Hand-over note: robotic noodle cooking station

I visited a maker of catering equipment who sells from a catalogue to noodle shops, canteens and catering schools. They want a station that makes, boils and serves fresh noodles while one member of staff looks after the counter. It combines a six-axis arm, a noodle machine, a boiler with three basket lifts, a bowl dropper and a conveyor on one stand. They expect to sell 100 a year. It is a premium product: reliability and easy cleaning come before price.

What they need:

- Floor space: 1.75 m wide and 1.65 m deep at most; 1.9 m high with the arm parked. Service access from behind is fine.
- Mass: 400 kg at most when drained. Staff roll it out to clean the floor, but it must stand firm at work.
- Noodles 3 mm wide, and 1 to 2 mm thick as the cook chooses. The largest portion weighs 0.9 kg cooked.
- Their melamine bowls are 210 mm across, 72 mm high and 0.23 kg each. Full bowls arrive at the front, 700 to 900 mm above the floor.
- The arm carries 5 kg at an ISO 9409-1-50-4-M6 flange, because schools will fit other tools.
- Supply: 400 V three-phase, fused at 25 A, with a connected load of 11.5 kW. Water comes at 4 bar through G1/2, and there is a floor drain. There is no compressed air.
- Boiling within half an hour from cold.
- Everything that cuts the dough goes to the sink every evening, without tools.
- Opening the noodle machine must stop it. Staff stand beside the station while it runs, so nothing may trap a hand.

It works a full shop day in steam, flour dust and splashes, and is wiped down wet.

The designer's answer:

**Five machines in 1.75 m**

I start with the floor space. Side by side, the noodle machine (650 mm), boiler (630), arm base (200) and conveyor (about 314) need 1,794 mm, which is already too wide. So I use depth and height. A cabinet at the rear carries the arm and the noodle machine on a deck at 870 mm and holds the electrics. The boiler stands in front of it, and the bowl conveyor runs front to back along the left side. The arm stands between them all. Its farthest pick, the first basket's handle, is 843 mm from its base axis.

The stand is 40 x 40 x 2 mm stainless tube, sawn and welded, with 1.5 mm laser-cut panels. At 100 a year that needs jigs but no press tools. It works on four M16 levelling feet. For cleaning, the feet wind up and it rolls on four low casters, 88 mm high, which clear the floor by 5 mm during work. The mass lies towards the rear. With one front wheel off the floor, I estimate that the worst wheel takes 46 % of the load: 0.46 x 400 x 1.3 for shocks = 239 kg. I therefore choose 250 kg casters. All four have wheel brakes.

**Boiling, and getting the basket back**

The tank is 468 x 452 mm inside, and its overflow stands 173 mm above the floor, so it holds 36.6 litres. Three 3 kW heaters bring that from 15 to 100 °C in 36.6 x 4.19 x 85 / 9 = 1,450 s, or 24 minutes before losses.

Each lift moves 180 mm. Cylinders would need compressed air, which the site lacks. I take a square post with a rack, a brass pinion and a self-locking worm motor, so a basket stays where it is when the power fails. The rack never rises above the boiler's rim. A moving post with a full basket weighs about 3 kg, or 30 N; the motor gives 2.4 N m / 0.015 m = 160 N. Its driver limits the push to 60 N. On the way down the weight adds 30 N, so a hand under a hanger feels up to 90 N before the lift stalls. The guides are acetal, which runs wet without grease.

Baskets are perforated with 2.5 mm holes, narrower than a noodle. A lowered basket's foot stays 15 mm above the heaters, and its top edge 6 mm above the water. A conical foot leads it back into its ring, and a key sets the handle where the arm expects it. The second basket has a straight handle stay. On the first, the stay is cranked 47 mm outward, so that the handle stands midway between two hangers. A full basket weighs 13 N and hangs 114 mm from that handle: 1.5 N m on two 4 mm wires gives 118 MPa, and soft 304 yields at about 215. The stay is loaded like this at every pick, so the fatigue life of its wires and welds is to be worked out.

**An arm that lives in steam**

Cables outside the arm would catch on baskets and collect flour, so power and bus run through hollow joints. Only a short lead to the gripper is outside. Two joint sizes cover six axes. Each has a frameless motor, a 100:1 strain wave reducer with a crossed-roller bearing, a spring-applied brake and its own drive board. One size throughout would put 116 mm barrels at the wrist, where every kilogram loads the shoulder.

Stretched out level, 5 kg at the flange puts 5 x 9.81 x 0.94 = 46 N m on the shoulder. I estimate the arm's own weight at 70 N m more. The shoulder drive is rated at 65 N m, with a peak of 150. So it moves through that position but can't hold it all day on the motor; the brake must. Wrist 1 sees 5 x 9.81 x 0.136 = 6.7 N m plus the wrist's own weight, against 10 rated. With the load's centre 100 mm beyond the flange, the load alone gives 10.6 N m: over the rating, but under the peak of 36. The 88 x 4 mm upper arm tube has a section modulus of 21,200 mm³, so 150 N m stresses it to 7 MPa.

Each size needs 300 housings a year. That is too few for die casting tools and too many to mill from solid, so they are sand-cast in A356 with machined seats. Motor cups and rear plates are turned, with the seats that must run true cut in one chucking.

**One knob for two nips**

The noodle machine mixes, sheets the dough in two pairs of 80 mm rollers, slits it and cuts it to portions. If the cook could set the two nips separately, a mismatch would pile up the sheet or tear it. The lower pair turns 27/18 = 1.5 times as fast as the upper, so I link both gap screws by a toothed belt in the same ratio. The first nip then opens from 1.5 to 3 mm while the second opens from 1 to 2.

The slitters are 33 mm over their lands on 30 mm centres. The lands cross by 3 mm, more than the thickest sheet, and a land stays 30 - 16.5 - 11 = 2.5 mm off the other roll's root, so a 2 mm noodle isn't crushed. One 0.75 kW worm gearmotor drives rollers, slitters and mixer by chains. Brass shear pins in its sprockets give way at about 25 N m, below the motor's 60 N m peak.

Slitters, knife, combs and lower scrapers sit between two milled plates as a cassette on two rods. With the drawer out, two thumb screws free it. Its gears and bearings are stainless, for the sink. The plates are aluminium, so they ask for a mild detergent. The noodles need an open bottom, and a light grid guards the knife there. A short belt below carries the noodles out to the front, where the arm holds a basket under its end.

**Bowls one at a time**

Sliding fingers would need two timed movements, one to free the lowest bowl and one to hold the next. Four helical acetal screws, turned together by one belt, do both in a turn. They reach in to 100 mm from the axis and catch a centred bowl's rim, 105 mm in radius, by 5 mm. The belt below runs at about 0.15 m/s, with its top 804 mm above the floor.

**Building and servicing it**

The stand is welded first, then the electrics go in through the cabinet's open back. The noodle machine's chassis, rollers and chains follow, then its shell. The boiler is lowered in complete. The arm is built up from its foot, and its lids go on last, once the bus is plugged in. Conveyor, dropper and the cabinet's door come at the end. A screwed hatch in the boiler's right side reaches the lift drives and heater terminals.

**Against the brief**

The changes asked for below are not yet in the model that follows; all hold up its release.

- Size: met, at 1,556 x 1,488 x 1,692 mm of 1,750 x 1,650 x 1,900 over switch handle, screws and water pipe, but without the clear screens asked for under "Hands".
- Mass: 320 kg dry by estimate, without those screens; to be weighed with them.
- Rolling and standing: not shown yet. The worst wheel's estimated 239 kg is within 5 % of its rating: wheel loads must be weighed with the screens on, and stronger casters fitted if they exceed it. Tipping on the feet, with the arm at full stretch, is to be worked out. Without brakes it could roll away on a slope, so all four casters have them, for the same load and height. They must be set whenever it is left on its casters.
- Noodles: 3 mm wide, 1 to 2 mm thick by the gaps; springback to be tested.
- Portion: the basket holds about 1.7 litres; 0.9 kg, near water's density, fills about 0.9 of them. Even cooking is to be tested.
- Bowls: the 216 mm opening passes them with 3 mm all round. Separating them is missed: the guide rods leave the stack 8 mm of play to each side, more than the screws' 5 mm catch, so a bowl lying to one side can miss the far screws. Sleeves on the rods must bring the play below the catch in every direction; then separating is to be tested. Hand-out height is met at 804 mm, between 700 and 900.
- Payload: 5 kg is within every joint's peak, but a long hold at full stretch exceeds the shoulder's rating, and a load centred well beyond the flange exceeds wrist 1's. In such holds the arm's controller must set the joints' brakes, a function still to be written. Flange pattern met.
- Supply: 9 + 0.75 + 1.2 + 0.5 = 11.5 kW, about 17 A. The 25 A fuse is met, as is the drain. The 11.5 kW limit isn't shown, since all but the heaters' 9 kW are outputs without losses: the rated inputs must be added up, and smaller heaters fitted if they exceed it. The boiler's tap takes G1/2; the noodle machine's 16 mm water pipe still needs a branch hose, which I leave to the installer.
- Boiling: 24 minutes before losses; to be tested.
- Cleaning: met for everything that cuts. Trough and rollers stay in and are brushed in place. On the way to the sink the bare knife can cut a hand from below; a clip-on cover must shut it in.
- Stopping: missed for the back cover. Window, lid, drawer and cassette each have a switch in the stop circuit. The screwed back cover needs a tool, but the chains run right behind it and it has no switch. It must get one, in the same circuit.
- Hands: missed. A lift presses with up to 90 N, and its worm then holds until the motor backs off; to be tested. The arm's contact forces and the gripper's push of up to 133 N a finger are to be tested too, and only zones in its controller keep it off the station itself. Clear screens across the open sides, with doors switched in the stop circuit, must keep hands from lifts, arm, gripper and the dropper's screws, which its open top leaves within reach. Their place within the floor space, a way out for the bowls that no hand can follow to the arm, and a place outside for the order button have to be worked out.
- Steam, flour and wet wiping: missed for flour. The arm's joints and the cabinet's door have seals, but the door's hooded air slots can let flour dust in; to be tested. A washable filter mat must cover them, and the cooling be worked out with it.
- Reliability: not shown for full shop days. The lives of reducers, lift drives and chains must be worked out, then proved in an endurance run.
- Cost: not costed.

One more trade-off is mine. The baskets aren't interchangeable, because the cranked one belongs on the first lift. Their number stays open: there are two baskets for three lifts, so only two portions boil at once. A third, with a handle that the arm can reach, must be added unless the buyer settles for two, which is still to be asked.

design.py (build123d, millimetres) builds the pieces and their assembly, and ends with product, the parts list, where each made piece names the folder of its shop programs. Its other words: bodies: what moves as one, the first standing still; joins: how the copies of a body hold; joints: a tree, each at 0 in the pose drawn; stops: copies that meet at the end of a range; couples: gears, screws, belts and cables; cables: drawn only; order: each copy with the way it comes from, and how far; show: about six seconds of the product at work; yearly: how many are made in a year; spec: the ratings, loads, sizes and flows of such a product; drives: what moves each axis; tools: tool points with their payload. Part 1 of 8:

FILE: design.py
"""Robotic noodle cooking station: a six-axis arm, a noodle machine, a boiler with three basket lifts, a bowl dropper and a conveyor on one stand."""

import math
from functools import cache
from types import SimpleNamespace

from build123d import *


# ---------------------------------------------------------------- named sizes

PITCH = {2.5: 0.45, 3: 0.5, 4: 0.7, 5: 0.8, 6: 1, 8: 1.25, 10: 1.5, 12: 1.75, 16: 2}  # ISO metric coarse
CLEAR = {2.5: 2.9, 3: 3.4, 4: 4.5, 5: 5.5, 6: 6.6, 8: 9, 10: 11}  # ISO 273 medium
BEARINGS = {6803: (17, 26, 5, 19.9), 6805: (25, 37, 7, 28.8), 6901: (12, 24, 6, 15.8), 6004: (20, 42, 12, 27)}  # bore, outside, width, inner ring
SHEET, PLATE = 1.5, 3
SLIP, BOND = 0.08, 0.06  # on the diameter of a shaft
WAVE, LEAD_IN = 1, 0.5  # one bearing of a shaft floats on a wave washer, which holds the shaft against the other

UP, DOWN = Rot(0, 0, 0), Rot(180, 0, 0)  # which way a hole or a screw's head faces
RIGHT, LEFT = Rot(0, 90, 0), Rot(0, -90, 0)
FRONT, BACK = Rot(90, 0, 0), Rot(-90, 0, 0)


def spots(facing, *points):
    return [Pos(*p) * facing for p in points]


def circle(count, d, z, start=0, facing=UP):
    return [Rot(0, 0, start + 360 * k / count) * Pos(d / 2, 0, z) * facing for k in range(count)]


def within(frames, places):
    """Each of the places in each of the frames."""
    return [f * p for f in (frames if isinstance(frames, list) else [frames]) for p in (places if isinstance(places, list) else [places])]


def along(point, z, x):
    return Plane(origin=point, z_dir=z, x_dir=x).location


def sunk(places, depth):
    return within(places, Pos(0, 0, -depth))


# Stand and cabinet: middles of the tubes
TUBE, TUBE_WALL, TUBE_R = 40, 2, 3
STAND_LEFT, STAND_RIGHT, STAND_FRONT, STAND_MID = -60, 700, -20, 276
STAND_LOW, STAND_HIGH = 125, 385
CAB_FRONT, CAB_BACK, CAB_RIGHT, CAB_MULLIONS = 885, 1270, 1040, (502, 762)
DECK = 870
CAB_HIGH = DECK - SHEET - TUBE / 2
CAB_JOISTS = (20, 180, 408)  # under the arm and the noodle machine
BEARERS = (150, 560)  # under the boiler
PANEL_INSET = 3
OUTRIGGERS, OUTRIGGER_END, OUTRIGGER_Z = (55, 845), -455, 745
PAD, CASTER_OFFSET, FOOT_SETBACK, FOOT_STEM = 12, 140, 30, 130  # foot plates; the front casters' screws straddle the bearer, whose seam is ground flush
FEET = [Pos(x, STAND_FRONT + FOOT_SETBACK, STAND_LOW - TUBE / 2) for x in (STAND_LEFT, STAND_RIGHT)] + [Pos(x, CAB_BACK, STAND_LOW - TUBE / 2) * Rot(0, 0, 180) for x in (STAND_LEFT, CAB_RIGHT)]
CASTER_WHEEL, CASTER_H, CASTER_TRAIL, CASTER_RACE, CASTER_FORK = (65, 42), 88, 25, (68, 10), 4  # low-built machine casters
CASTER_PLATE, CASTER_HOLES = (80, 100, 5), (60, 80)
CASTER_BOLTS = spots(DOWN, *[(x * CASTER_HOLES[0] / 2, y * CASTER_HOLES[1] / 2, -CASTER_PLATE[2]) for x in (-1, 1) for y in (-1, 1)])
CASTER_SEAT = Pos(0, CASTER_OFFSET, -PAD)
DOOR_Y, DOOR_LAP, DOOR_GASKET = CAB_BACK + TUBE / 2 + 2, 7, (20, 2.5)  # its gasket is squeezed to 2
KNUCKLE, KNUCKLE_D, HINGE_PIN, HINGE_RISE, HINGE_LIP = 30, 10, 6, 7, 20  # weld-on hinges of door and lid, and the folded lip that they hold
DOOR_HINGES = [Pos(CAB_RIGHT + DOOR_LAP + HINGE_RISE, CAB_BACK + TUBE / 2 + HINGE_RISE, z) for z in (190, 455, 720)]
LATCHES, LATCH_GRIP = spots(BACK, *[(STAND_LEFT + 42, DOOR_Y, z) for z in (300, 670)]), DOOR_Y - CAB_BACK + TUBE / 2
SHELF = STAND_LOW + TUBE / 2 + SHEET  # top of the shelf that floors the cabinet
BACK_PLATE_Z, DIN_X, DIN_Z, WIRE_Y = (440, 810), (40, 990), 520, 1075  # the switchgear hangs upright and faces the door
DIN = Pos(0, CAB_FRONT + TUBE / 2 + PLATE, DIN_Z) * BACK
DIN_SCREWS = spots(UP, *[(x, 0, 1) for x in (DIN_X[0] + 12, 235, 423, 528, DIN_X[1] - 12)])
DIN_UNITS = {"Motor contactor": (705, 45, 85), "Motor breaker": (738, 18, 75), "Logic breaker": (757, 18, 75), "Safety relay": (657, 45, 110), "Contactor": (610, 45, 85), "Inverter": (470, 72, 130),
             "Power supply": (380, 63, 115), "Motor driver": (290, 90, 60), "PLC": (145, 160, 75),
             "Heater breaker": (795, 54, 75), "Drive breaker": (850, 54, 75), "Control breaker": (887, 18, 75), "Earth block": (930, 60, 45)}  # x, width, height
CONTROLLER = DIN * Pos(130, -190, 0)
CONTROLLER_SCREWS = spots(UP, (-132, 0, 2), (132, 0, 2))
MAIN_SWITCH, SWITCH_BODY = Pos(CAB_RIGHT + TUBE / 2 - PANEL_INSET, 1080, 740) * RIGHT, (70, 80)  # worked and padlocked from outside
MAIN_SWITCH_SCREWS = spots(DOWN, *[(x, y, -SHEET) for x in (-41, 41) for y in (-41, 41)])
DECK_PORTS = {"dropper": (-22, 1150), "noodle": (850, 1200), "belt": (666, 925)}  # cable ways
PORT, BOILER_BORE, GROMMET = 28, 40, 2  # cable ways, and the wall of their grommets
NOODLE_CABLES, SIDE_CABLES, CABLE_PITCH = (3, 4, 5, 3, 4, 7, 4, 4, 3, 4), (3,) * 6 + (4, 4), 7  # diameters of the cables that each seal closes on; the motor's lies in the middle
BOILER_CABLES = (6,) * 3 + (4,) * 3 + (3,) * 10 + (4,)
SIDE_PORT = (STAND_LEFT - TUBE / 2, CAB_BACK - 50, 700)
SUPPLY_PORT, DATA_PORT = spots(LEFT, *[(SIDE_PORT[0] + PANEL_INSET, CAB_BACK - y, z) for y, z in ((170, 620), (110, 640))])
STUD_FLANGE = 0.8
CABINET_STUDS = {"Electrical shelf": Pos(960, 1080, SHELF - SHEET), "Cabinet door": Pos(960, DOOR_Y + SHEET, 330) * FRONT}  # for the earth wires

# Arm. A joint's z runs from the output face of its housing to the lid; its branch points along x.
LARGE = SimpleNamespace(
    size="Large", barrel=116, room=107, length=117, branch=108, out=61, reach=70, blend=6, window=44, window_z=72,
    socket=96, socket_depth=10.5, spigot_bore=78, rim_screw=4, rim_count=8, rim_z=5.5,
    reducer=110, reducer_end=31, race=80, flexspline=64, web=14, pilot=32, shaft_seal=4, ring_screw=4, ring_circle=102, ring_count=12,
    hub_screw=5, hub_circle=52, hub_count=6, flange=37, ledge=10, cup=88, stator=76, stator_bore=45, stator_z=(42, 72),
    bearing=6805, bearing_z=32.5, rotor_seat=30, shaft_bore=19, tube=16, tube_bore=13, pillar_circle=82,
    brake=64, brake_screw=3, brake_circle=56, lead_r=33, board=92, gap_r=48.5, plug_r=26, plug_y=-4, branch_plug_off=30, peg=3, pegs=[(-4.6, 0)], brake_pads_r=29, phase_r=36, phase_pitch=5.4, phase_hole=1.6)
SMALL = SimpleNamespace(
    size="Small", barrel=80, room=71, length=90, branch=76, out=47, reach=51, blend=4, window=30, window_z=54,
    socket=66, socket_depth=9.5, spigot_bore=52, rim_screw=3, rim_count=6, rim_z=4.5,
    reducer=70, reducer_end=24, race=52, flexspline=38, web=12, pilot=22, shaft_seal=3, ring_screw=3, ring_circle=64, ring_count=8,
    hub_screw=4, hub_circle=36, hub_count=6, flange=29, ledge=8, cup=59, stator=48, stator_bore=29, stator_z=(31, 47),
    bearing=6803, bearing_z=25, rotor_seat=20, shaft_bore=13, tube=12, tube_bore=10, pillar_circle=53.5,
    brake=44, brake_screw=2.5, brake_circle=37, lead_r=19, board=68, gap_r=33.5, plug_r=17.5, plug_y=0, branch_plug_off=26, peg=1.7, pegs=[(-3.2, -1.25), (-3.2, 1.25)], brake_pads_r=28, phase_r=19, phase_pitch=4.2, phase_hole=0.85)
SEAL, RIM, REDUCER_Z, HUB_WEB = 1.5, 4, 5, 9  # lip seal; housing face to the next link; reducer's face; hub under its screws
BRAKE, LONG_PILLAR, SHORT_PILLAR, BOARD, CABLE_PLATE, GASKET, LID = 10, 16, 8, 1.6, 1, 2.5, 3.5
SQUEEZE = 0.2  # of the lid's gasket and of the seal's lip
RATIO, BOARD_NOTCH = 100, 9
PLUG_OUT, PLUG_PULL, PLUG_Z, PLUG_TURN = 8, 6, 4, 30  # the bus plugs lie flat, under the lid: how far they stand out of their sockets, their way off, their wires' height; the branch's points at the notch
READ_HEAD, READ_GAP, ENCODER = 1.8, 0.8, 2.4  # height of the encoder chips on the board; air gap; thickness of their rings
for j in (LARGE, SMALL):
    j.plate_z = j.length - 34  # back of the motor's rear plate
    j.cup_end = j.plate_z - 6
    j.rear_bearing_z = j.plate_z - 1 - WAVE - BEARINGS[j.bearing][2]
    j.board_z = j.plate_z + LONG_PILLAR
    j.motor_ring_z, j.output_ring_z = j.board_z - READ_HEAD - READ_GAP - ENCODER, j.board_z + BOARD + READ_HEAD + READ_GAP
    j.cable_plate_z = j.board_z + BOARD + SHORT_PILLAR
    j.lid_z = j.cable_plate_z + CABLE_PLATE + SHORT_PILLAR
    j.branch_face = Pos(j.reach, 0, j.out) * RIGHT
    j.rim_holes = circle(j.rim_count, j.branch, -j.rim_z, 180 / j.rim_count, RIGHT)  # seats of the radial screws, from a socket's face
    j.ring_holes = circle(j.ring_count, j.ring_circle, REDUCER_Z, 180 / j.ring_count, DOWN)
    j.hub_holes = circle(j.hub_count, j.hub_circle, REDUCER_Z - HUB_WEB, 0, DOWN)
    j.pillars = circle(3, j.pillar_circle, 0, 60)
    j.brake_holes = circle(3, j.brake_circle, j.plate_z + BRAKE, 0)
    j.board_bore = j.tube + 3
    j.centre_plug = Pos(-j.plug_r, j.plug_y, 0) * Rot(0, 0, 90)  # the sockets' mouths, which face along their x
    j.branch_plug = Pos(j.gap_r, 0, 0) * Rot(0, 0, PLUG_TURN) * Pos(-j.branch_plug_off, 0, 0)
    j.lead_hole = Rot(0, 0, 90) * Pos(j.lead_r, 0, j.plate_z)
ARM_AT, ARM_PLATE = (100, 955), (200, 170, 12)
FOOT_D, FOOT_H, FOOT_BOLT_CIRCLE, FOOT_SEAT = 149, 87, 132, 12
UPPER_ARM, FOREARM, UPPER_TUBE, UPPER_WALL, COLLAR, ELBOW_OFFSET, ELBOW_R, FOREARM_WALL = 410, 390, 88, 4, 22, 52, 52, 5
FOREARM_SHAPE = ((0, 47.5), (80, 43), (170, 40.5), (FOREARM - SMALL.reach, SMALL.branch / 2))  # x, radius
YAW, LEAN, RISE = -3, 19, 15
FLANGE_LENGTH, ISO_CIRCLE, ISO_RECESS, ISO_FACE = 39, 50, 31.5, 63  # ISO 9409-1-50-4-M6
FOOT = Pos(*ARM_AT, DECK + ARM_PLATE[2]) * Rot(0, 0, YAW)
FOOT_BOLTS = circle(4, FOOT_BOLT_CIRCLE, FOOT_SEAT)
FOOT_DOWELS = circle(2, FOOT_BOLT_CIRCLE, 0, 45)  # fix the base's zero
COLLAR_PIN = Pos(UPPER_WALL - UPPER_TUBE / 2 + 1, 0, 10) * LEFT  # sets the elbow's axis parallel to the shoulder's while the glue cures
SHOULDER_TURN, ELBOW_TURN = 180 - LEAN, 270 + LEAN - RISE
J1 = FOOT * Pos(0, 0, FOOT_H + RIM)
J2 = J1 * LARGE.branch_face * Pos(0, 0, RIM) * Rot(0, 0, SHOULDER_TURN)
J3 = J2 * Pos(UPPER_ARM, 0, 0) * Rot(0, 0, 180)
FORE = J3 * Pos(0, 0, -RIM - ELBOW_OFFSET) * Rot(0, 0, ELBOW_TURN)
J4 = FORE * Pos(FOREARM, 0, SMALL.out) * Rot(0, 180, 0)
HUB4 = J4 * Rot(0, 0, 180 - RISE)
J5 = HUB4 * Pos(0, 0, -RIM) * SMALL.branch_face.inverse()
HUB5 = J5 * Rot(0, 0, -90)
J6 = HUB5 * Pos(0, 0, -RIM) * SMALL.branch_face.inverse()
JOINTS = [J1, J2, J3, J4, J5, J6]
HUBS = [J1, J2 * Rot(0, 0, -SHOULDER_TURN), J3 * Rot(0, 0, ELBOW_TURN), HUB4, HUB5, J6]
TOOL = J6 * Pos(0, 0, -RIM - FLANGE_LENGTH)

# Gripper: z = 0 is the tool flange, x the stroke
ADAPTER, GRIP_LONG, GRIP_WIDE, GRIP_BODY, GRIP_GUIDE, GRIP_COVER, GRIP_ROOF, GRIP_FLOOR = 29, 66, 34, 78, 14, 2, 6, 4
GUIDE_TOP = -ADAPTER - GRIP_BODY
GUIDE_LOW = GUIDE_TOP - GRIP_GUIDE
GRIP_CHANNEL, GRIP_MODULE, GRIP_TEETH, JAW_STROKE = 24, 0.8, 16, 13
GRIP_PINION_W, GRIP_HUB, SERVO_SHAFT = 4.5, 10, 4
LUG_X, LUG, LUG_WIDE, LUG_DROP, FINGER = 28.5, 8, 18, 22, 48
FINGER_X, FINGER_GROOVE, FINGER_LEAD = (23.5, 41.5), (4, 12), 3  # open, its ribs clear the handle's stay by 7.5 a side
GRIP_Z, GRIP_CLOSE = -160, 11.2
ISO_HOLES = circle(4, ISO_CIRCLE, 0, 45, DOWN)
BODY_SCREWS = spots(DOWN, (-18, 0, -ADAPTER - GRIP_ROOF), (18, 0, -ADAPTER - GRIP_ROOF))
BODY_DOWELS = spots(UP, (-23, -5, -ADAPTER), (23, 5, -ADAPTER))
GUIDE_SCREWS = spots(DOWN, *[(x, y, GUIDE_LOW - GRIP_COVER) for x in (-24, 24) for y in (-14.5, 14.5)])
SERVO_SCREWS = spots(DOWN, (-8.5, 0, GUIDE_TOP - 1.4), (8.5, 0, GUIDE_TOP - 1.4))
FINGER_SCREWS = spots(RIGHT, (LUG_X + 4, 0, GUIDE_LOW - 10), (LUG_X + 4, 0, GUIDE_LOW - 18))
TOOL_PLUG = Rot(0, 0, 180) * Pos(SMALL.branch / 2, 0, 18) * RIGHT
TOOL_LAMPS = [Rot(0, 0, angle) * Pos(SMALL.branch / 2, 0, 25) * RIGHT for angle in (80, 125, 170)]
TEACH_BUTTON = Rot(0, 0, 92) * Pos(SMALL.branch / 2, 0, 17) * RIGHT
GRIP_PORT = Pos(-GRIP_LONG / 2, 0, -ADAPTER - 30) * LEFT

# Worm gear motor of lifts, belts, dropper and knife: z = 0 is its face, its motor lies along x
WORM_BOX, WORM_SHAFT = (58, 40, 34), 8
WORM_HOLES = spots(UP, *[(x, y, 0) for x in (-13, 29) for y in (-14, 14)])

# Boiler: from the front left corner of its rim
BOILER = Pos(10, 0, DECK)
BOILER_W, BOILER_D, BOILER_H = 630, 620, DECK - STAND_LOW - TUBE / 2
WELL, WELL_DEPTH = (6, 550, 66, 580), 20
TANK, TANK_FLOOR = (12, 480, 73, 525), -273  # inside, with room for the hangers to swing in their guides' play
POST, POST_Y, POST_X, POST_Z = 25, 30, (90, 243, 396), (-335, 340)
LIFT_STROKE, LIFT_DRIVE_Z, LIFT_MODULE, LIFT_TEETH, RACK = 180, -300, 1.5, 20, 12  # rack and pinion
PINION_X = POST / 2 + RACK - LIFT_MODULE + LIFT_MODULE * LIFT_TEETH / 2
GUIDE_PLAY, BUSH, LIFT_BLOCK = 0.2, (52, 40, 10), (-26, 84, 60)
LIFT_BACK = POST / 2 + GUIDE_PLAY
LIFTS = [Pos(x, POST_Y, 0) for x in POST_X]
LIFT_MOTOR = Pos(PINION_X, LIFT_BACK + PLATE, LIFT_DRIVE_Z) * FRONT * Rot(0, 0, -90)
LIFT_FRONT_SCREWS = spots(FRONT, (-4, -POST_Y, LIFT_DRIVE_Z), (73, -POST_Y, LIFT_DRIVE_Z))
LIFT_PLATE_SCREWS = spots(BACK, *[(x, LIFT_BACK + PLATE, LIFT_DRIVE_Z + z) for x in (-19.5, 74) for z in (-20, 20)])
LIMIT_SENSORS = spots(BACK, *[(-4, LIFT_BACK + PLATE, LIFT_DRIVE_Z + z) for z in (-15, 15)])
BUSH_SCREWS = spots(DOWN, (-19.5, -12, -SHEET), (19.5, -12, -SHEET))
SADDLE_Z, SADDLE_T = (BUSH[2] + LIFT_STROKE, 262), 2
SADDLE_SCREWS = spots(BACK, (0, POST / 2 + SADDLE_T, 205), (0, POST / 2 + SADDLE_T, 250))
POST_SCREW = Pos(0, -POST / 2, 250) * FRONT
CAP_D, CAP_Z = 38, (298, 352)
WIRE, HANGER_Z, RING_R, RING_Z, BASKET_Y = 5, 232, 68.5, 80, 170
BASKET_D, BASKET_H, BASKET_T, BASKET_WIRE, BASKET_TOP = 130, 140, 0.8, 4, 86.5
BASKET_RIM_R = (BASKET_D + BASKET_WIRE) / 2
BASKET_RIM_Z = RING_Z + math.sqrt(((WIRE + BASKET_WIRE) / 2) ** 2 - (RING_R - BASKET_RIM_R) ** 2)
PERFORATION, PERFORATION_COLUMNS, PERFORATION_ROWS, PERFORATION_PITCH = 2.5, 64, 20, 5  # narrower than a noodle
BASKET_FOOT, BASKET_CONE, BASKET_FLOOR = 21, 16.5, 92  # the foot's cone leads it into its ring
BASKET_LOW = BASKET_TOP - BASKET_H
HANDLE_D, HANDLE_Z, HANDLE_WIRE, HANDLE_LEAN = 24, (36, 152), 4, 5
BASKETS = [Pos(x, POST_Y + BASKET_Y, 0) for x in POST_X[:2]]
CRANK, CRANK_Z, CRANK_BEND, CRANK_TURN = 47, (14, 28), 8, 42  # the first basket's handle stands midway between two hangers, clear of the second basket's way
STAY_SEAT = Pos(0, -BASKET_RIM_R, BASKET_RIM_Z + BASKET_WIRE / 2 + 0.1)
STAYS = [BASKETS[0] * Rot(0, 0, CRANK_TURN) * STAY_SEAT, BASKETS[1] * Rot(0, 0, 90) * STAY_SEAT * Rot(-HANDLE_LEAN, 0, 0)]
HANDLES = [STAYS[0] * Pos(0, -CRANK, 0), STAYS[1]]
SPLASH_X, SPLASH_T, SPLASH_Y, SPLASH_Z = -100, 22, (10, 600), (-25, 100)
VENT_Z, VENT_Y, APRON_Y, APRON_Z = (-373, -27), (-15, 598), 213, -480  # behind APRON_Y the panel runs further down
VENT_SLOTS = [(297 + 43 * k, -133 + 21 * row) for k in range(7) for row in range(3)]
VENT_SCREWS = spots(LEFT, *[(-SHEET, y, z) for z, ys in ((-60, (70, 585)), (-360, (70,)), (-380, (225,)), (-460, (225, 320, 585))) for y in ys])
BOILER_BACK_SCREWS = [Pos(x, BOILER_D - 12, z) * way for x, way in ((0, LEFT), (BOILER_W, RIGHT)) for z in (-420, -40)]
HEATERS = spots(FRONT, *[(x, TANK[3], TANK_FLOOR + 20) for x in POST_X])
PROBES = spots(FRONT, (166, TANK[3], -235), (320, TANK[3], -110))  # temperature and level
BOILER_PORT = Pos(590, BOILER_D, -570) * BACK
DRAIN, DRAIN_THREAD = (340, 330), (33.25, 2.309)  # G1
OVERFLOW, OVERFLOW_D, OVERFLOW_Z = (458, 440), 28, (-760, -100)  # keeps the water under the baskets' rims, and ends over a floor drain
MAT = 6  # insulation
BOILER_STUDS = {"Boiler side": Pos(BOILER_W, 540, -480) * LEFT, "Boiler back": Pos(540, BOILER_D, -480) * FRONT}  # for the earth wires
HATCH_Y, HATCH_Z, HATCH_LAP = (34, 578), (-440, -70), 12  # reaches the lifts' drives, their sensors and the heaters' terminals
HATCH_SCREWS = spots(RIGHT, *[(BOILER_W + SHEET, y, z) for y in (HATCH_Y[0] - HATCH_LAP, sum(HATCH_Y) / 2, HATCH_Y[1] + HATCH_LAP) for z in (HATCH_Z[0] - HATCH_LAP, HATCH_Z[1] + HATCH_LAP)])
HATCH_STUD = Pos(BOILER_W + SHEET, 500, -400) * LEFT
WASHER, WASHER_SET = 2, 1.6  # silicone, under the probes and the tap: free and squeezed
PIPE_D, PIPE_WALL, PIPE_BEND = 16, 1.5, 36
SPOUT = Pos(403, 553, -WELL_DEPTH) * Rot(0, 0, 195)
SPOUT_D, SPOUT_R, SPOUT_Z, SPOUT_BEND, SPOUT_TAIL, TAP_H = 14, 80, (20, 70), 145, 25, 35  # the spout starts and bends at these heights
SPOUT_END = Pos(SPOUT_R, 0, SPOUT_Z[1]) * Rot(0, SPOUT_BEND, 0) * Pos(-SPOUT_R, 0, SPOUT_TAIL)

# Conveyors: from the middle of the front roller
CONVEYOR, CONVEYOR_LENGTH, CONVEYOR_GAP = Pos(-291, -125, 785), 1435, 266
FEEDER, FEEDER_LENGTH, FEEDER_GAP = Pos(615, 795, 1015), 420, 102
RAIL_W, RAIL_H, SLOT, SLOT_LIP, NUT_PITCH = 20, 40, 6.2, 1.8, 20
ROLLER, BELT, END_BLOCK, TONGUE = 35, 1.5, 45, 4
RAIL_X, FEEDER_RAIL_X = (CONVEYOR_GAP + RAIL_W) / 2, (FEEDER_GAP + RAIL_W) / 2
TONGUE_SCREWS = spots(RIGHT, *[(RAIL_W + TONGUE, END_BLOCK + y, z) for y in (10, 10 + NUT_PITCH) for z in (-10, 10)])
IDLER_NOSE, IDLER_Y, IDLER_TRAVEL = 25, 5, (14, 12)  # the idler stands where it stretches the belt by 0.4 %; its travel tightens, and slackens
CROWN, CROWN_TAPER = 0.8, 55  # on the idler's diameter, and from each end: the belt finds its middle
TENSION_SCREW = Pos(7, 4 - IDLER_NOSE, 0) * FRONT
NOSE_SCREWS = spots(FRONT, (RAIL_W / 2, -15, -10), (RAIL_W / 2, -15, 10))
TAKE_UP, JACK_NUT, SIDE_TONGUE = 10, 2.5, 3  # the front blocks stand this far off the rails, on nuts; the belt is stretched by 0.4 %
BED_SCREWS, FEEDER_BED_SCREWS = (130, 717, 1305), (130, 290)
SENSORS = [(-1, 612), (1, 590), (-1, 1317), (1, 1317), (-1, 305), (1, 298)]  # side and y; the last two have hoods
SENSOR_SCREWS = spots(FRONT, (0, -SHEET, 12), (0, -SHEET, 26))
CLIP_SCREW = Pos(0, -12, SHEET)
LEG_Y, FEEDER_POST_Y = 92, 330
FEEDER_MOTOR = Pos(68, 245, -90) * RIGHT * Rot(0, 0, -90)
PULLEY, PULLEY_W, TOOTHED_BELT = 30, 12, (2, 9)
BELT_GUARD_X, BELT_GUARD_Y, BELT_GUARD_Z = 92, (185, 203, 400), (-144, -46)
BELT_GUARD_SCREWS = spots(RIGHT, *[(FEEDER_MOTOR.position.X + PLATE + SHEET, BELT_GUARD_Y[0] + 7, z) for z in (-125, -60)])
FEEDER_PULLEY_X, PULLEY_SCREW = 74, Pos(PULLEY / 2, 0, PULLEY_W / 2) * RIGHT
BUTTON_BOX = Pos(-74, 118, 735)
BUTTON_BOX_SCREWS = spots(DOWN, (-20, 10, -PLATE), (20, 10, -PLATE))
BOWL_D, BOWL_H = 210, 72
BOWL_TRAVEL = 1220

# Bowl dropper: from the bowls' axis
DROPPER = Pos(-288, 1185, 915)
DROPPER_X, DROPPER_Y, DROPPER_H, DROPPER_BACK = (-152, 214), 150, 209, 82
DROP_HOLE, ROD_D, ROD_TOP = 216, 10, 385
RODS, SEPARATORS = circle(4, 236, PLATE), circle(4, 256, PLATE, 45)
IDLER, SEPARATOR_HUB, SEPARATOR, SEPARATOR_CORE, SEPARATOR_Z, LEAD, GROOVE = 20, 18, 56, 42, (34, 70), 12, 6
TOOTHED_IDLER = 18.3  # 20 teeth; on three of the rods, they hold the belt off the bowls' way
BACK_IDLERS = [Rot(0, 0, angle) * Pos(124, 0, PLATE) for angle in (29, 151, 209, 331)]  # each wraps the belt round a quarter of a separator's pulley: 8 teeth
FLIGHT_ENDS = ((50, 45), (205, 45))  # where the flight runs out thin, below and above, it is cut away: from, and through what angle
KEEPER_Z, KEEPER_T = PLATE + LONG_PILLAR, 2
KEEPER_PILLARS = spots(UP, *[(x, y, 0) for x in (-122, 150) for y in (-122, 122)])
DROPPER_MOTOR = Pos(165, 0, KEEPER_Z + KEEPER_T) * DOWN * Rot(0, 0, 90)
COVER_SCREWS = [Pos(x, side * DROPPER_Y, 30) * way for side, way in ((-1, FRONT), (1, BACK)) for x in (-102, 35, 166)]
DROPPER_BOLTS = spots(RIGHT, *[(DROPPER_X[1] + PLATE, y, z) for y in (-120, 65) for z in (25, 65)])
DROPPER_PORT = Pos(DROPPER_X[1] + PLATE, -80, 42) * RIGHT

# Noodle machine: from the rollers' nip, at the front face
NOODLE = Pos(615, 930, 978)
SHELL_X, SHELL_D, SHELL_H, SHELL_R = (-197, 453), 392, 638, 20
HEAD_Z, COLUMN_X, COLUMN_Y, COLUMN_KNEE, PILLAR_X, PILLAR_Y = 237, 185, 45, 169, -157, 170
BASE_T, WALL_Y, WALL_T = 8, 317, 10
BEAM, BEAM_LENGTH = (100, 33, 5), 300
BEAM_X = (-207, 440)
BASE_SCREWS = spots(UP, *[(x, y, 0) for x in (BEAM_X[0] - 18, BEAM_X[1] - 18) for y in (100, 240)])
STAND_Y, STAND_T = (102, 266), 15  # inner faces of the side plates
ROLL_D, ROLL_X, ROLL_Z, ROLL_MODULE, ROLL_TEETH, JOURNAL = 80, 40.5, (368.5, 279.5), 3, 27, 20  # ROLL_X: the idle rollers, at the narrowest gaps
GAPS = (1.5, 1)  # first and finishing nip. The knob opens both to twice that, so the first is always 1.5 times as wide, and runs 1.5 times as slowly
DRIVEN_AT, IDLE_AT = [(ROLL_D + gap - ROLL_X, z) for gap, z in zip(GAPS, ROLL_Z)], [(-ROLL_X, z) for z in ROLL_Z]
CHEEK = 10
DOUGH_Y = (STAND_Y[0] + CHEEK, STAND_Y[1] - CHEEK)  # the cheeks keep the sheet as wide as the slitter
SLITTER_D, SLITTER_X, SLITTER_Z, SLITTER_MODULE, SLITTER_TEETH, NOODLE_WIDTH, SLITTER_GROOVES = 33, 15, 217, 1.5, 20, 3, 24  # the lands cross by more than the thickest sheet
SLITTER_ROOT = 22  # a groove holds the thickest noodle under the other roll's land
PADDLE_Z, TROUGH_R, TROUGH_TOP, TROUGH_EAR = 507, 75, 600, (102, 45)
BEATER_R, BEATER_T, BEATER_Y, BEATER_SEAT, BEATER_ARM = TROUGH_R - 2, 8, (116, 252), 7.5, 12  # it lies on a flat of its shaft, and passes trough and walls at 2
BEATER_SCREWS = spots(FRONT, *[(0, -BEATER_SEAT - BEATER_T, y) for y in (134, 184, 234)])
TROUGH_Y, TROUGH_WALL, TROUGH_START, TROUGH_MOUTH = (106, 262), 8, math.radians(17), 40  # its walls stand clear of the bearings, so that what passes a seal drops off
MIXER_SEAL = (25, 35, 7)  # ISO 6194: shaft, bore, width
TROUGH_LIP = ((TROUGH_R + SHEET) * math.sin(TROUGH_START) - 2 * math.cos(TROUGH_START), PADDLE_Z - (TROUGH_R + SHEET) * math.cos(TROUGH_START) - 2 * math.sin(TROUGH_START))  # each side stands on the gate's seat here
SEAT_X, SEAT_Y, SEAT_T, MOUTH_Y = (-46, 56), (STAND_Y[0] + 0.3, STAND_Y[1] - 0.3), 4, (118, 250)
SEAT_Z, GATE_PLAY, GIB_H = TROUGH_LIP[1] - SEAT_T, 0.15, 6.5
GATE_SEAL, GATE_GROOVE, GATE_SEAL_OFF = (2.6, 3), (4, 2.2), 3.5  # width and height; the ring's middle from the mouth
GIB_SCREWS = spots(DOWN, *[(x, SEAT_Y[0] + 4, SEAT_Z - GIB_H) for x in (-43, 0, 43)])
GIBS = [Pos(sum(SEAT_X) / 2, 0, 0), Pos(sum(SEAT_X) / 2, sum(STAND_Y), 0) * Rot(0, 0, 180)]
GATE_X, GATE_Y, GATE_Z, GATE_TRAVEL = (-30, 88), (109.5, 258.5), SEAT_Z - GATE_PLAY - PLATE, 50  # shuts the trough while it mixes, then lets the dough down into the first nip
GATE_LEAD, GATE_BEVEL = 1.2, 25
ACTUATOR, ACTUATOR_LONG, GATE_ROD = 36, 130, 12
GATE_DRIVE = Pos(GATE_X[1] + GATE_TRAVEL + 6, sum(STAND_Y) / 2, 442) * LEFT
ACTUATOR_HOLES = spots(LEFT, *[(-ACTUATOR / 2, y, z) for y in (-10, 10) for z in (-20, -110)])
THROAT_Z, THROAT = 416, (10, 12)
PORT_Z, PORT_D, SCRAPER_NOTCH = 321, 40, (10, 261)  # the port lets a brush in between the nips; the notch lets the lower scrapers out with the cassette
NOTCH_PLAY = 1  # round the tongue of the cassette's front plate, which shuts that notch against fingers
SCRAPER_TIP, SCRAPER_Z, SCRAPER_T, SCRAPER_SEAT = (-32, -24), (-45.5, -44.5), (0.8, 0.5), (35.5, -5)  # from a roller's axis, x away from the nip; upper and lower pair
SCRAPER_LEAD = (9, 7)  # long and deep: the lower scrapers' ends run on past the rollers, as ramps
SCRAPER_BAR, COMB_BAR, COMB_BAR_RELIEF = 12, (8, 36), (12, 1)  # the relief, wide and deep, clears the slitter's lands
COMB_T, COMB_X, COMB_TIP, COMB_TOOTH, COMB_BEVEL = 1, 5.2, SLITTER_Z - 5.3, (2.4, 9.2), 30  # its teeth stand in the grooves just under the nip
COMB_LEAN = 5  # the two combs close in downward, and bring the noodles past the anvil's edge
HOPPER_X, HOPPER_Y, LID_X, LID_Y = 70, (114, 254), 95, (80, 270)
KNIFE_AT, KNIFE_R, CASSETTE_X, CASSETTE_Z = (-11, 177), 15, 43, 150
CASSETTE_TOP, CASSETTE_RODS, CASSETTE_ROD, ROD_POCKET = HEAD_Z - 3, [(x, CASSETTE_Z + 9) for x in (-33, 33)], 12, 9  # the cassette slides on two rods
SLITTER_GEAR_Y, SLITTER_KEY, SLITTER_KEYWAY = 282, (4, 16, 2.5), (4.06, 1.9)  # DIN 6885: width, length and depth in the shaft; width and depth in the hub
TANG, TANG_Y, TANG_PLAY, SOCKET_D = 8, (302.5, 312), 0.4, 26  # the driven slitter plugs into its drive
COUPLING_D, COUPLING_HUB, COUPLING_DISC, COUPLING_TENON, COUPLING_Y = 25, 10, 8, (6, 3), 302  # Oldham: takes up 1 mm of offset, and pulls apart
COUPLING_SCREW = Pos(COUPLING_D / 2, 0, (COUPLING_DISC + COUPLING_HUB) / 2) * RIGHT
GRID_X, GRID_D, GRID_Z = 22, 18, (140, 160)  # its beams run forward under the knife, at 7 and 19 either side of the noodles
GRID_SCREWS = spots(FRONT, *[(x, WALL_Y - GRID_D, GRID_Z[0] + 4.5) for x in (-14, 14)])
TIES, TIE_D, TIE_SOCKET, TIE_SPIGOT = [(-86.5, 570), (86.5, 570), (-98, 324), (100, 255)], 20, 3, 14
STAND_X, SLIDE_H, SPINDLE_Y, GAP_PULLEYS = 115, 52, sum(STAND_Y) / 2 + 4, (28, 42)  # the spindles lie where dough and gears push together; the pulleys have 30 and 45 teeth
SLIDE_R = 20
YOKE_X, KNOB_BORE, KNOB_PIN, KNOB_SEAT = (-100, -86), 10, 4, 11
GEAR_Y, GEAR_W, GEAR_HUB = 284, 18, 12
KEYWAY = (6.08, 2.9)  # DIN 6885 for a 6 mm key, D10: width, and depth in the hub
CHAIN_Y, SPROCKET_W, SPROCKET_D = (333, 351, 369), 18, {10: 30.8, 15: 45.8, 18: 54.9, 27: 82}  # pitch diameters by teeth
CHAIN_H, CHAIN_W, TOOTH_W, SPROCKET_SCREW_Z = 8, 13.5, 5.3, 12  # ISO 606 06B: plates, over the pins, a sprocket's teeth
SHEAR_PIN, SHEAR_CREST = 2.5, 0.08  # brass, in each 15-tooth sprocket: a jam of the rollers or of the mixer shears it at 25 N m. The crests of its grooves hold it in
RIDER_D, RIDER_POST, RIDER_SLOT, T_NUT = 20, 18, 10, (15, 6)  # DIN 508: base and height
RIDERS = {"main": (150, 316, 270, 6, 36), "roller": (97.6, 328, 0, 5, 12), "mixer": (126.4, 462.4, 55, 10, 37),
          "slitter slack": (-10, 240.8, 338, 4, 5), "slitter tight": (49.5, 216.5, 158, 4, 5)}  # x, z, the way that tightens, and the slot's travel back and on
WALL_BUSH, SLITTER_BUSH, SLITTER_BUSH_LONG = 26, 18, 16
MAIN_MOTOR = Pos(320, WALL_Y, ROLL_Z[1]) * BACK
MAIN_MOTOR_HOLES = circle(4, 87, 0, 45)
KNIFE_MOTOR, WALL_PORT = Pos(KNIFE_AT[0], WALL_Y + WALL_T, KNIFE_AT[1]) * FRONT * Rot(0, 0, -90), Pos(215, WALL_Y + WALL_T, 110) * BACK
BLADE_T, BLADE_BEVEL, BLADE_SEAT, BLADE_EDGE = 2, 25, 5.5, 13  # it lies on a flat of its shaft, and its edge sweeps KNIFE_R
BLADE_HOLES = (124, 184, 244)
PLATE_MIDDLES = (STAND_Y[0] - STAND_T / 2, STAND_Y[1] + STAND_T / 2)
BRIDGE_SCREWS = spots(LEFT, *[(-STAND_X - 12, y, z) for y in PLATE_MIDDLES for z in (-32.5, 32.5)])  # bridge and yoke: z from their roller
YOKE_SCREWS = spots(LEFT, *[(YOKE_X[0], y, 0) for y in PLATE_MIDDLES])
LEVELS = [Pos(0, 0, z) for z in ROLL_Z]
BRACKET_SCREWS = spots(RIGHT, *[(STAND_X + PLATE, y, z) for y in PLATE_MIDDLES for z in (393, 408)])
ANVIL = (KNIFE_AT[0] + KNIFE_R + 0.1 + 6, KNIFE_AT[1])
BAR_ENDS = spots(FRONT, (0, STAND_Y[0] - STAND_T, 0)) + spots(BACK, (0, STAND_Y[1] + STAND_T, 0))  # a screw through each side plate
ANVIL_SCREWS = within(Pos(ANVIL[0] + 6, 0, ANVIL[1]), BAR_ENDS)
THROAT_SCREWS = within([Pos(x, 0, THROAT_Z) for x in (-ROLL_X, ROLL_X)], BAR_ENDS)
SCRAPER_BAR_SCREWS = within([Pos(x + math.copysign(SCRAPER_SEAT[0], x), 0, z + SCRAPER_Z[0] - SCRAPER_BAR / 2) for x, z in (DRIVEN_AT[0], IDLE_AT[0])], BAR_ENDS)
COMB_BAR_ENDS = (SCRAPER_Z[1] - 8, SCRAPER_Z[1] - COMB_BAR[1] + 7)
COMB_BAR_SCREWS = within([Pos(side * (ROLL_X + SCRAPER_SEAT[1]), 0, ROLL_Z[1] + z) for side in (1, -1) for z in COMB_BAR_ENDS], BAR_ENDS)
THUMB_SCREWS = spots(FRONT, *[(x, STAND_Y[0] - STAND_T - SHEET, z) for x, z in CASSETTE_RODS])
GUARD_SCREWS = spots(LEFT, *[(-CASSETTE_X - SHEET, y, 185) for y in PLATE_MIDDLES])
WINDOW, DRAWER, FASCIA, SCREEN = (-153, 233, 484, 620), (-175, 171, 237, 337), (270, 428, 247, 605), (304, 388, 416, 566)  # x0, x1, z0, z1
DRAWER_DEPTH = 70
BUTTONS = spots(FRONT, (298, -2, 365), (385, -2, 365))
HINGE_SCREWS = spots(BACK, (WINDOW[0] + 40, SHEET, WINDOW[2] - 12), (WINDOW[1] - 40, SHEET, WINDOW[2] - 12))
PULLS = [Pos(22, -PLATE, 606) * FRONT, Pos(-10, 0, 320) * FRONT]
PULL_SCREWS = spots(DOWN, (-32, 0, 0), (32, 0, 0))
HOOD_SCREWS = [Pos(x, WALL_Y + WALL_T / 2, z) * way for x, way in zip(SHELL_X, (LEFT, RIGHT)) for z in (90, 520)]
NOODLE_BACK_SCREWS = [Pos(x, SHELL_D - 12, z) * way for x, way in zip(SHELL_X, (LEFT, RIGHT)) for z in (60, 580)]
WATER_PIPE, NOZZLE_D, NOZZLE_Z, NOZZLE_END = Pos(352, 170, SHELL_H), 8, -26, 60
WINDOW_MAGNET = Pos(208, -PLATE, 598) * BACK
SWITCH_STUDS = spots(BACK, (234, 0, 591), (234, 0, 605))
LID_MAGNET = Pos(0, LID_Y[0] + 17, SHELL_H + SHEET)  # at the edge that opens: the switch is sure to be off before the lid stands 10 clear of the mouth
LID_PLAY = 0.8  # endways, at each of its hinges
LID_HINGES = [along((side * 80, LID_Y[1] + HINGE_RISE, SHELL_H + HINGE_RISE), (-side, 0, 0), (0, -side, 0)) for side in (-1, 1)]  # their pins face each other, so the lid can't be taken off
LID_SWITCH = LID_MAGNET * Pos(0, 0, PLATE - SHEET) * DOWN * WINDOW_MAGNET.inverse()  # the same switch as the window's, under the hood
DRAWER_SENSE, CASSETTE_SENSE = Pos(DRAWER[1] - 5 - SHEET, 40, 290) * RIGHT, Pos(36, STAND_Y[1] + STAND_T + 1, 181) * BACK * Rot(0, 0, 180)  # where a magnet faces the sheet that carries its switch
DRAWER_SWITCH, CASSETTE_SWITCH = (sense * Pos(0, 0, -PLATE) * WINDOW_MAGNET.inverse() for sense in (DRAWER_SENSE, CASSETTE_SENSE))
HOOD_PLUG, COLUMN_SCREWS = Pos(SHELL_X[0], 340, 510) * LEFT, spots(LEFT, *[(COLUMN_X - SHEET, 55, z) for z in (34, 212)])  # the mixer's chain is oiled through the plug's hole
GUARD_WING_X = CASSETTE_X - 5  # the slitters' gears pass between the gear guard's wings
PULLEY_GUARD_X, PULLEY_GUARD_Y, PULLEY_GUARD_H = (71.5, 92), (132, WALL_Y - 1), 58
PULLEY_GUARD_SCREWS = spots(UP, *[(PULLEY_GUARD_X[1] + 9, y, SHEET) for y in (150, 290)])
NOODLE_STUDS = {"Hood": Pos(SHELL_X[1], 280, 420) * LEFT, "Noodle back": Pos(200, SHELL_D, 420) * FRONT}  # for the earth wires
CHASSIS_EARTH = Pos(215, WALL_Y, 290) * FRONT


# ---------------------------------------------------------------- features that many pieces share

def block(x0, x1, y0, y1, z0, z1, mode=Mode.ADD):
    with Locations((min(x0, x1), min(y0, y1), min(z0, z1))):
        Box(abs(x1 - x0), abs(y1 - y0), abs(z1 - z0), align=Align.MIN, mode=mode)


def boss(d, z0, z1, places=(UP,), mode=Mode.ADD):
    if places:
        with Locations(*within(list(places), Pos(0, 0, (z0 + z1) / 2))):
            Cylinder(d / 2, abs(z1 - z0), mode=mode)


def drill(places, d, depth, above=0):
    boss(d, -depth, above, places, Mode.SUBTRACT)


def tap(places, m, depth):
    """A blind tapped hole: the thread, and the core hole three pitches deeper."""
    drill(places, m, depth)
    drill(places, round(m - PITCH[m], 1), depth + 3 * PITCH[m])


def countersink(places, m, depth):
    """For ISO 10642."""
    drill(places, CLEAR[m], depth)
    with Locations(*within(list(places), Pos(0, 0, 0.2))):
        Cone(m / 2, 1.12 * m + 0.2, 0.62 * m + 0.2, align=(Align.CENTER, Align.CENTER, Align.MAX), mode=Mode.SUBTRACT)


def lead_in(places, d, size):
    with Locations(*within(list(places), Pos(0, 0, 0.2))):
        Cone(d / 2 - 0.2, d / 2 + size + 0.2, size + 0.4, align=(Align.CENTER, Align.CENTER, Align.MAX), mode=Mode.SUBTRACT)


def outline(plane, points):
    """A polygon; a third number rounds that corner, or chamfers it if negative."""
    area = sum(a[0] * b[1] - a[1] * b[0] for a, b in zip(points, [*points[1:], points[0]]))
    with BuildSketch() as sketch:
        Polygon(*[p[:2] for p in (points if area > 0 else points[::-1])], align=None)
        for x, y, size in (p for p in points if len(p) > 2 and p[2]):
            corner = sketch.vertices().sort_by_distance((x, y, 0))[0]
            fillet(corner, size) if size > 0 else chamfer(corner, -size)
    return plane * sketch.sketch


def rectangle(x0, x1, y0, y1, r=0):
    return [(x0, y0, r), (x1, y0, r), (x1, y1, r), (x0, y1, r)]


def prism(axis, start, end, points, mode=Mode.ADD):
    """An outline drawn out along an axis: (y, z) along X, (x, z) along Y, (x, y) along Z."""
    plane, way = {"X": (Plane.YZ.offset(start), (1, 0, 0)), "Y": (Plane.XZ.offset(-start), (0, 1, 0)), "Z": (Plane.XY.offset(start), (0, 0, 1))}[axis]
    extrude(outline(plane, points), end - start, dir=way, mode=mode)

def turned(points, mode=Mode.ADD):
    """A half section of (diameter, z) turned about Z."""
    revolve(outline(Plane.XZ, [(p[0] / 2, *p[1:]) for p in points]), Axis.Z, mode=mode)


def ring(outside, bore, z0, z1, edge=0, mode=Mode.ADD):
    turned([(bore, z0), (outside, z0, edge), (outside, z1, edge), (bore, z1)], mode)


def folded(points, t, r=None):
    """The section of a folded sheet: points follow one face, the metal lies on their left, r is the inner radius."""
    r, ways = r or t, [(Vector(b) - Vector(a)).normalized() for a, b in zip(points, points[1:])]
    near, far = [], []
    for k, point in enumerate(points):
        a, b = ways[max(k - 1, 0)], ways[min(k, len(ways) - 1)]
        shift, turn = Vector(-a.Y - b.Y, a.X + b.X) * (t / (1 + a.dot(b))), a.cross(b).Z
        outer, inner = (0, 0) if abs(turn) < 1e-6 else (r + t, r) if turn > 0 else (r, r + t)
        near.append((*point, outer))
        far.append((point[0] + shift.X, point[1] + shift.Y, inner))
    return near + far[::-1]


def tray(x0, x1, y0, y1, z, t, left=0, right=0, front=0, back=0):
    """A pan with outside sizes and its outer face at z; flanges of these heights stand up, or hang if negative."""
    s, bend, ear = math.copysign(1, left + right + front + back), 2 * t, t - 0.1
    a, b, c, d = x0 + bend * bool(left), x1 - bend * bool(right), y0 + bend * bool(front), y1 - bend * bool(back)
    block(a, b, c, d, z, z + s * t)
    for high, edge, inward in ((left, x0, 1), (right, x1, -1)):
        if high:
            prism("Y", c, d, flange(edge, inward, z, high, t))
            block(edge, edge + inward * t, c - ear * bool(front), d + ear * bool(back), z + s * bend, z + high)
    for high, edge, inward in ((front, y0, 1), (back, y1, -1)):
        if high:
            prism("X", a, b, flange(edge, inward, z, high, t))
            block(a - ear * bool(left), b + ear * bool(right), edge, edge + inward * t, z + s * bend, z + high)


def flange(edge, inward, z, high, t):
    points = [(edge + inward * 3 * t, z), (edge, z), (edge, z + high)]
    return folded(points if inward * high < 0 else points[::-1], t)


def slots(plane, centres, length, width, depth, angle=0):
    with BuildSketch() as sketch:
        with Locations(*centres):
            SlotOverall(length, width, rotation=angle)
    extrude(plane * sketch.sketch, depth, both=True, mode=Mode.SUBTRACT)


def wire(points, d, r, bore=0):
    """Rod or tube bent through these corners."""
    with BuildLine() as path:
        FilletPolyline(*points, radius=r)
    with BuildSketch() as section:
        Circle(d / 2)
        if bore:
            Circle(bore / 2, mode=Mode.SUBTRACT)
    sweep(Plane(points[0], z_dir=Vector(points[1]) - Vector(points[0])) * section.sketch, path.wire())


def teeth(module, count, backlash):
    """An involute spur wheel, 20 degrees, with a tooth on +x."""
    pitch = module * count / 2
    base, tip, root = pitch * math.cos(math.radians(20)), pitch + module, pitch - 1.25 * module
    involute = lambda r: math.sqrt(max((r / base) ** 2 - 1, 0)) - math.acos(min(base / r, 1))
    half = lambda r: (math.pi * module / 2 - backlash) / (2 * pitch) + involute(pitch) - involute(r)
    at = lambda r, a: (r * math.cos(a), r * math.sin(a))
    radii, step = [root + (tip - root) * k / 4 for k in range(5)], 2 * math.pi / count
    with BuildSketch() as sketch:
        with BuildLine():
            for a in (step * k for k in range(count)):
                Spline(*[at(r, a - half(r)) for r in radii])
                Line(at(tip, a - half(tip)), at(tip, a + half(tip)))
                Spline(*[at(r, a + half(r)) for r in radii[::-1]])
                Line(at(root, a + half(root)), at(root, a + step - half(root)))
        make_face()
    return sketch.sketch


def rack_gaps(module, middles, backlash):
    """Outlines (along, up from the pitch line) of the gaps between a rack's teeth."""
    half = lambda up: math.pi * module / 4 + backlash / 2 + up * math.tan(math.radians(20))
    return [[(m + s * half(up), up) for s, up in ((-1, -1.25 * module), (1, -1.25 * module), (1, 1.1 * module), (-1, 1.1 * module))] for m in middles]


def loop(wheels, thickness):
    """A belt round wheels (x, y, radius), listed anticlockwise; those with a negative radius press on its back."""
    wheels = [(x, y, r if r > 0 else r - thickness) for x, y, r in wheels]

    def hull(more):
        normals = [math.atan2(b[1] - a[1], b[0] - a[0]) - math.acos((a[2] - b[2]) / math.dist(a[:2], b[:2])) for a, b in zip(wheels, wheels[1:] + wheels[:1])]
        at = lambda w, a: (w[0] + (w[2] + more) * math.cos(a), w[1] + (w[2] + more) * math.sin(a))
        with BuildLine() as line:
            for k, w in enumerate(wheels):
                on, off = normals[k - 1], normals[k]
                ThreePointArc(at(w, on), at(w, on + (off - on) % math.copysign(2 * math.pi, w[2]) / 2), at(w, off))
                Line(at(w, off), at(wheels[(k + 1) % len(wheels)], off))
        return line.wire()
    return Face(hull(thickness), [hull(0)])


def square_tube(length, size=TUBE, wall=TUBE_WALL, mitres=(0, 0)):
    """Along z from 0; a mitre leaves the -x side the longer."""
    with BuildPart() as p:
        prism("Z", 0, length, rectangle(-size / 2, size / 2, -size / 2, size / 2, TUBE_R))
        prism("Z", 0, length, rectangle(wall - size / 2, size / 2 - wall, wall - size / 2, size / 2 - wall, TUBE_R - wall), Mode.SUBTRACT)
        for cut, z, way in zip(mitres, (0, length), (1, -1)):
            if cut:
                prism("Y", -size, size, [(-size / 2 - 1, z - way), (size, z - way), (size, z + way * 1.5 * size)], Mode.SUBTRACT)
    return p.part


def panel(width, height, t=SHEET):
    with BuildPart() as p:
        block(0, width, 0, height, 0, t)
    return p.part


def bush(outside, bore, length):
    with BuildPart() as p:
        ring(outside, bore, 0, length)
    return p.part


# ---------------------------------------------------------------- standard parts

def hexagon(across, z0, z1, mode=Mode.ADD):
    prism("Z", z0, z1, [(across / math.sqrt(3) * math.cos(k * math.pi / 3), across / math.sqrt(3) * math.sin(k * math.pi / 3)) for k in range(6)], mode)


@cache
def make_screw(name):
    standard, size = name.split()
    d, length = map(float, size.lstrip("M").split("x"))
    key = {2.5: 2, 3: 2.5, 4: 3, 5: 4, 6: 5, 8: 6, 10: 8}.get(d, 2.5)
    with BuildPart() as p:
        if standard == "ISO4762":
            head = {2.5: 4.5, 3: 5.5, 4: 7, 5: 8.5, 6: 10, 8: 13, 10: 16}[d]
            turned([(0, -length), (d, -length, -0.1 * d), (d, 0), (head, 0), (head, d, -0.1 * d), (0, d)])
            hexagon(key, 0.45 * d, d, Mode.SUBTRACT)
        elif standard == "ISO10642":
            turned([(0, -length), (d, -length, -0.1 * d), (d, -0.62 * d), (2.24 * d, 0), (0, 0)])
            hexagon(0.62 * d, -0.44 * d, 0, Mode.SUBTRACT)
        elif standard == "ISO4026":
            turned([(0, -length), (d, -length, -0.1 * d), (d, 0), (0, 0)])
            hexagon(d / 2, -0.4 * length, 0, Mode.SUBTRACT)
        else:  # button and pan heads
            high = 0.55 * d if standard == "ISO7380" else 0.83 * d
            turned([(0, -length), (d, -length, -0.1 * d), (d, 0), (1.9 * d, 0), (1.9 * d, high, 0.85 * 0.55 * d), (0, high)])
            hexagon(0.6 * d, 0.4 * high, high, Mode.SUBTRACT)
    return p.part


@cache
def make_nut(d, across, high):
    with BuildPart() as p:
        hexagon(across, 0, high)
        drill([Pos(0, 0, high)], d, high)
    return p.part


@cache
def make_stud(d, length):
    """Self-clinching; z = 0 is the sheet's far face."""
    with BuildPart() as p:
        turned([(0, 0), (d, 0), (d, length, -0.12 * d), (0, length)])
    return p.part


def make_weld_stud():
    """M5 x 12. The lug lies on its bare flange, clear of the coat."""
    with BuildPart() as p:
        turned([(0, 0), (12, 0), (12, STUD_FLANGE), (5, STUD_FLANGE), (5, 12, -0.6), (0, 12)])
    return p.part


def make_lock_nut():
    with BuildPart() as p:
        turned([(5, 0), (11.8, 0), (11.8, 1), (8, 2), (5, 2)])
        hexagon(8, 0, 6.2)
        drill([Pos(0, 0, 6.2)], 5, 6.2)
    return p.part


def make_weld_hinge(pin):
    """One half; the rib toward -y is welded on."""
    with BuildPart() as p:
        boss(KNUCKLE_D, 0, KNUCKLE)
        block(-3, 3, -HINGE_RISE, 0, 0, KNUCKLE)
        if pin:
            turned([(0, KNUCKLE), (HINGE_PIN, KNUCKLE), (HINGE_PIN, KNUCKLE + 20, -1), (0, KNUCKLE + 20)])
        else:
            drill([DOWN], HINGE_PIN + 0.1, 22)
    return p.part


@cache
def make_dowel(d, length):
    with BuildPart() as p:
        turned([(0, 0), (d, 0, -0.1 * d), (d, length, -0.1 * d), (0, length)])
    return p.part


@cache
def make_magnet():
    with BuildPart() as p:
        turned([(0, 0), (8, 0, -0.2), (8, 3, -0.2), (0, 3)])
    return p.part


@cache
def make_sleeve(hole, bore, length):
    """Rubber, for a cable's hole; z = 0 is the hole's mouth."""
    with BuildPart() as p:
        turned([(bore, -length), (hole + 0.3, -length, -0.4), (hole + 0.3, 0), (hole + 1.3, 0), (hole + 1.3, 1), (bore, 1)])
    return p.part


@cache
def make_outer_ring(number):
    bore, outside, width, inner = BEARINGS[number]
    with BuildPart() as p:
        ring(outside, inner + 0.1, 0, width, -0.3)
        ring(inner + 2.1, inner, 0.4 * width - 0.05, 0.6 * width + 0.05, mode=Mode.SUBTRACT)
    return p.part


@cache
def make_inner_ring(number):
    bore, outside, width, inner = BEARINGS[number]
    with BuildPart() as p:
        ring(inner, bore, 0, width)
        ring(inner + 2, bore, 0.4 * width, 0.6 * width)
    return p.part


@cache
def make_pillar(length, stud=6, across=5.5):
    """Hexagon spacer M3, male below and female above."""
    with BuildPart() as p:
        hexagon(across, 0, length)
        boss(3, -stud, 0)
        drill([Pos(0, 0, length)], 3, 6.5)
    return p.part


@cache
def make_worm_case(hollow=False):
    long, wide, thick = WORM_BOX
    with BuildPart() as p:
        prism("Z", -thick, 0, rectangle(-wide / 2, long - wide / 2, -wide / 2, wide / 2, 4))
        boss(31, 0, 57, [Pos(long - wide / 2, 0, -thick / 2) * RIGHT])
        drill([UP], 14.1, thick if hollow else 20)
        drill(sunk([UP], 8), 18.1, 6.1)
        drill(WORM_HOLES, 4, 9)
    return p.part


@cache
def make_worm_shaft():
    with BuildPart() as p:
        turned([(0, -19.5), (14, -19.5), (14, -14.05), (18, -14.05), (18, -8.05), (14, -8.05), (14, -0.2), (WORM_SHAFT, -0.2), (WORM_SHAFT, 21, -0.5), (0, 21)])
        block(WORM_SHAFT / 2 - 1, WORM_SHAFT, -WORM_SHAFT, WORM_SHAFT, 3, 21, Mode.SUBTRACT)
    return p.part


def d_bore(z0, z1, play=0):
    """For the 8 mm shaft with its flat."""
    with BuildSketch() as sketch:
        Circle((WORM_SHAFT + play) / 2)
        with Locations((WORM_SHAFT - 1 + play / 2, 0)):
            Rectangle(WORM_SHAFT, WORM_SHAFT, mode=Mode.SUBTRACT)
    extrude(Plane.XY.offset(z0) * sketch.sketch, z1 - z0, mode=Mode.SUBTRACT)


@cache
def make_worm_sleeve():
    thick = WORM_BOX[2]
    with BuildPart() as p:
        turned([(0, 0.2 - thick), (14, 0.2 - thick), (14, -14.05), (18, -14.05), (18, -8.05), (14, -8.05), (14, -0.2), (0, -0.2)])
        d_bore(-thick, 0)
    return p.part
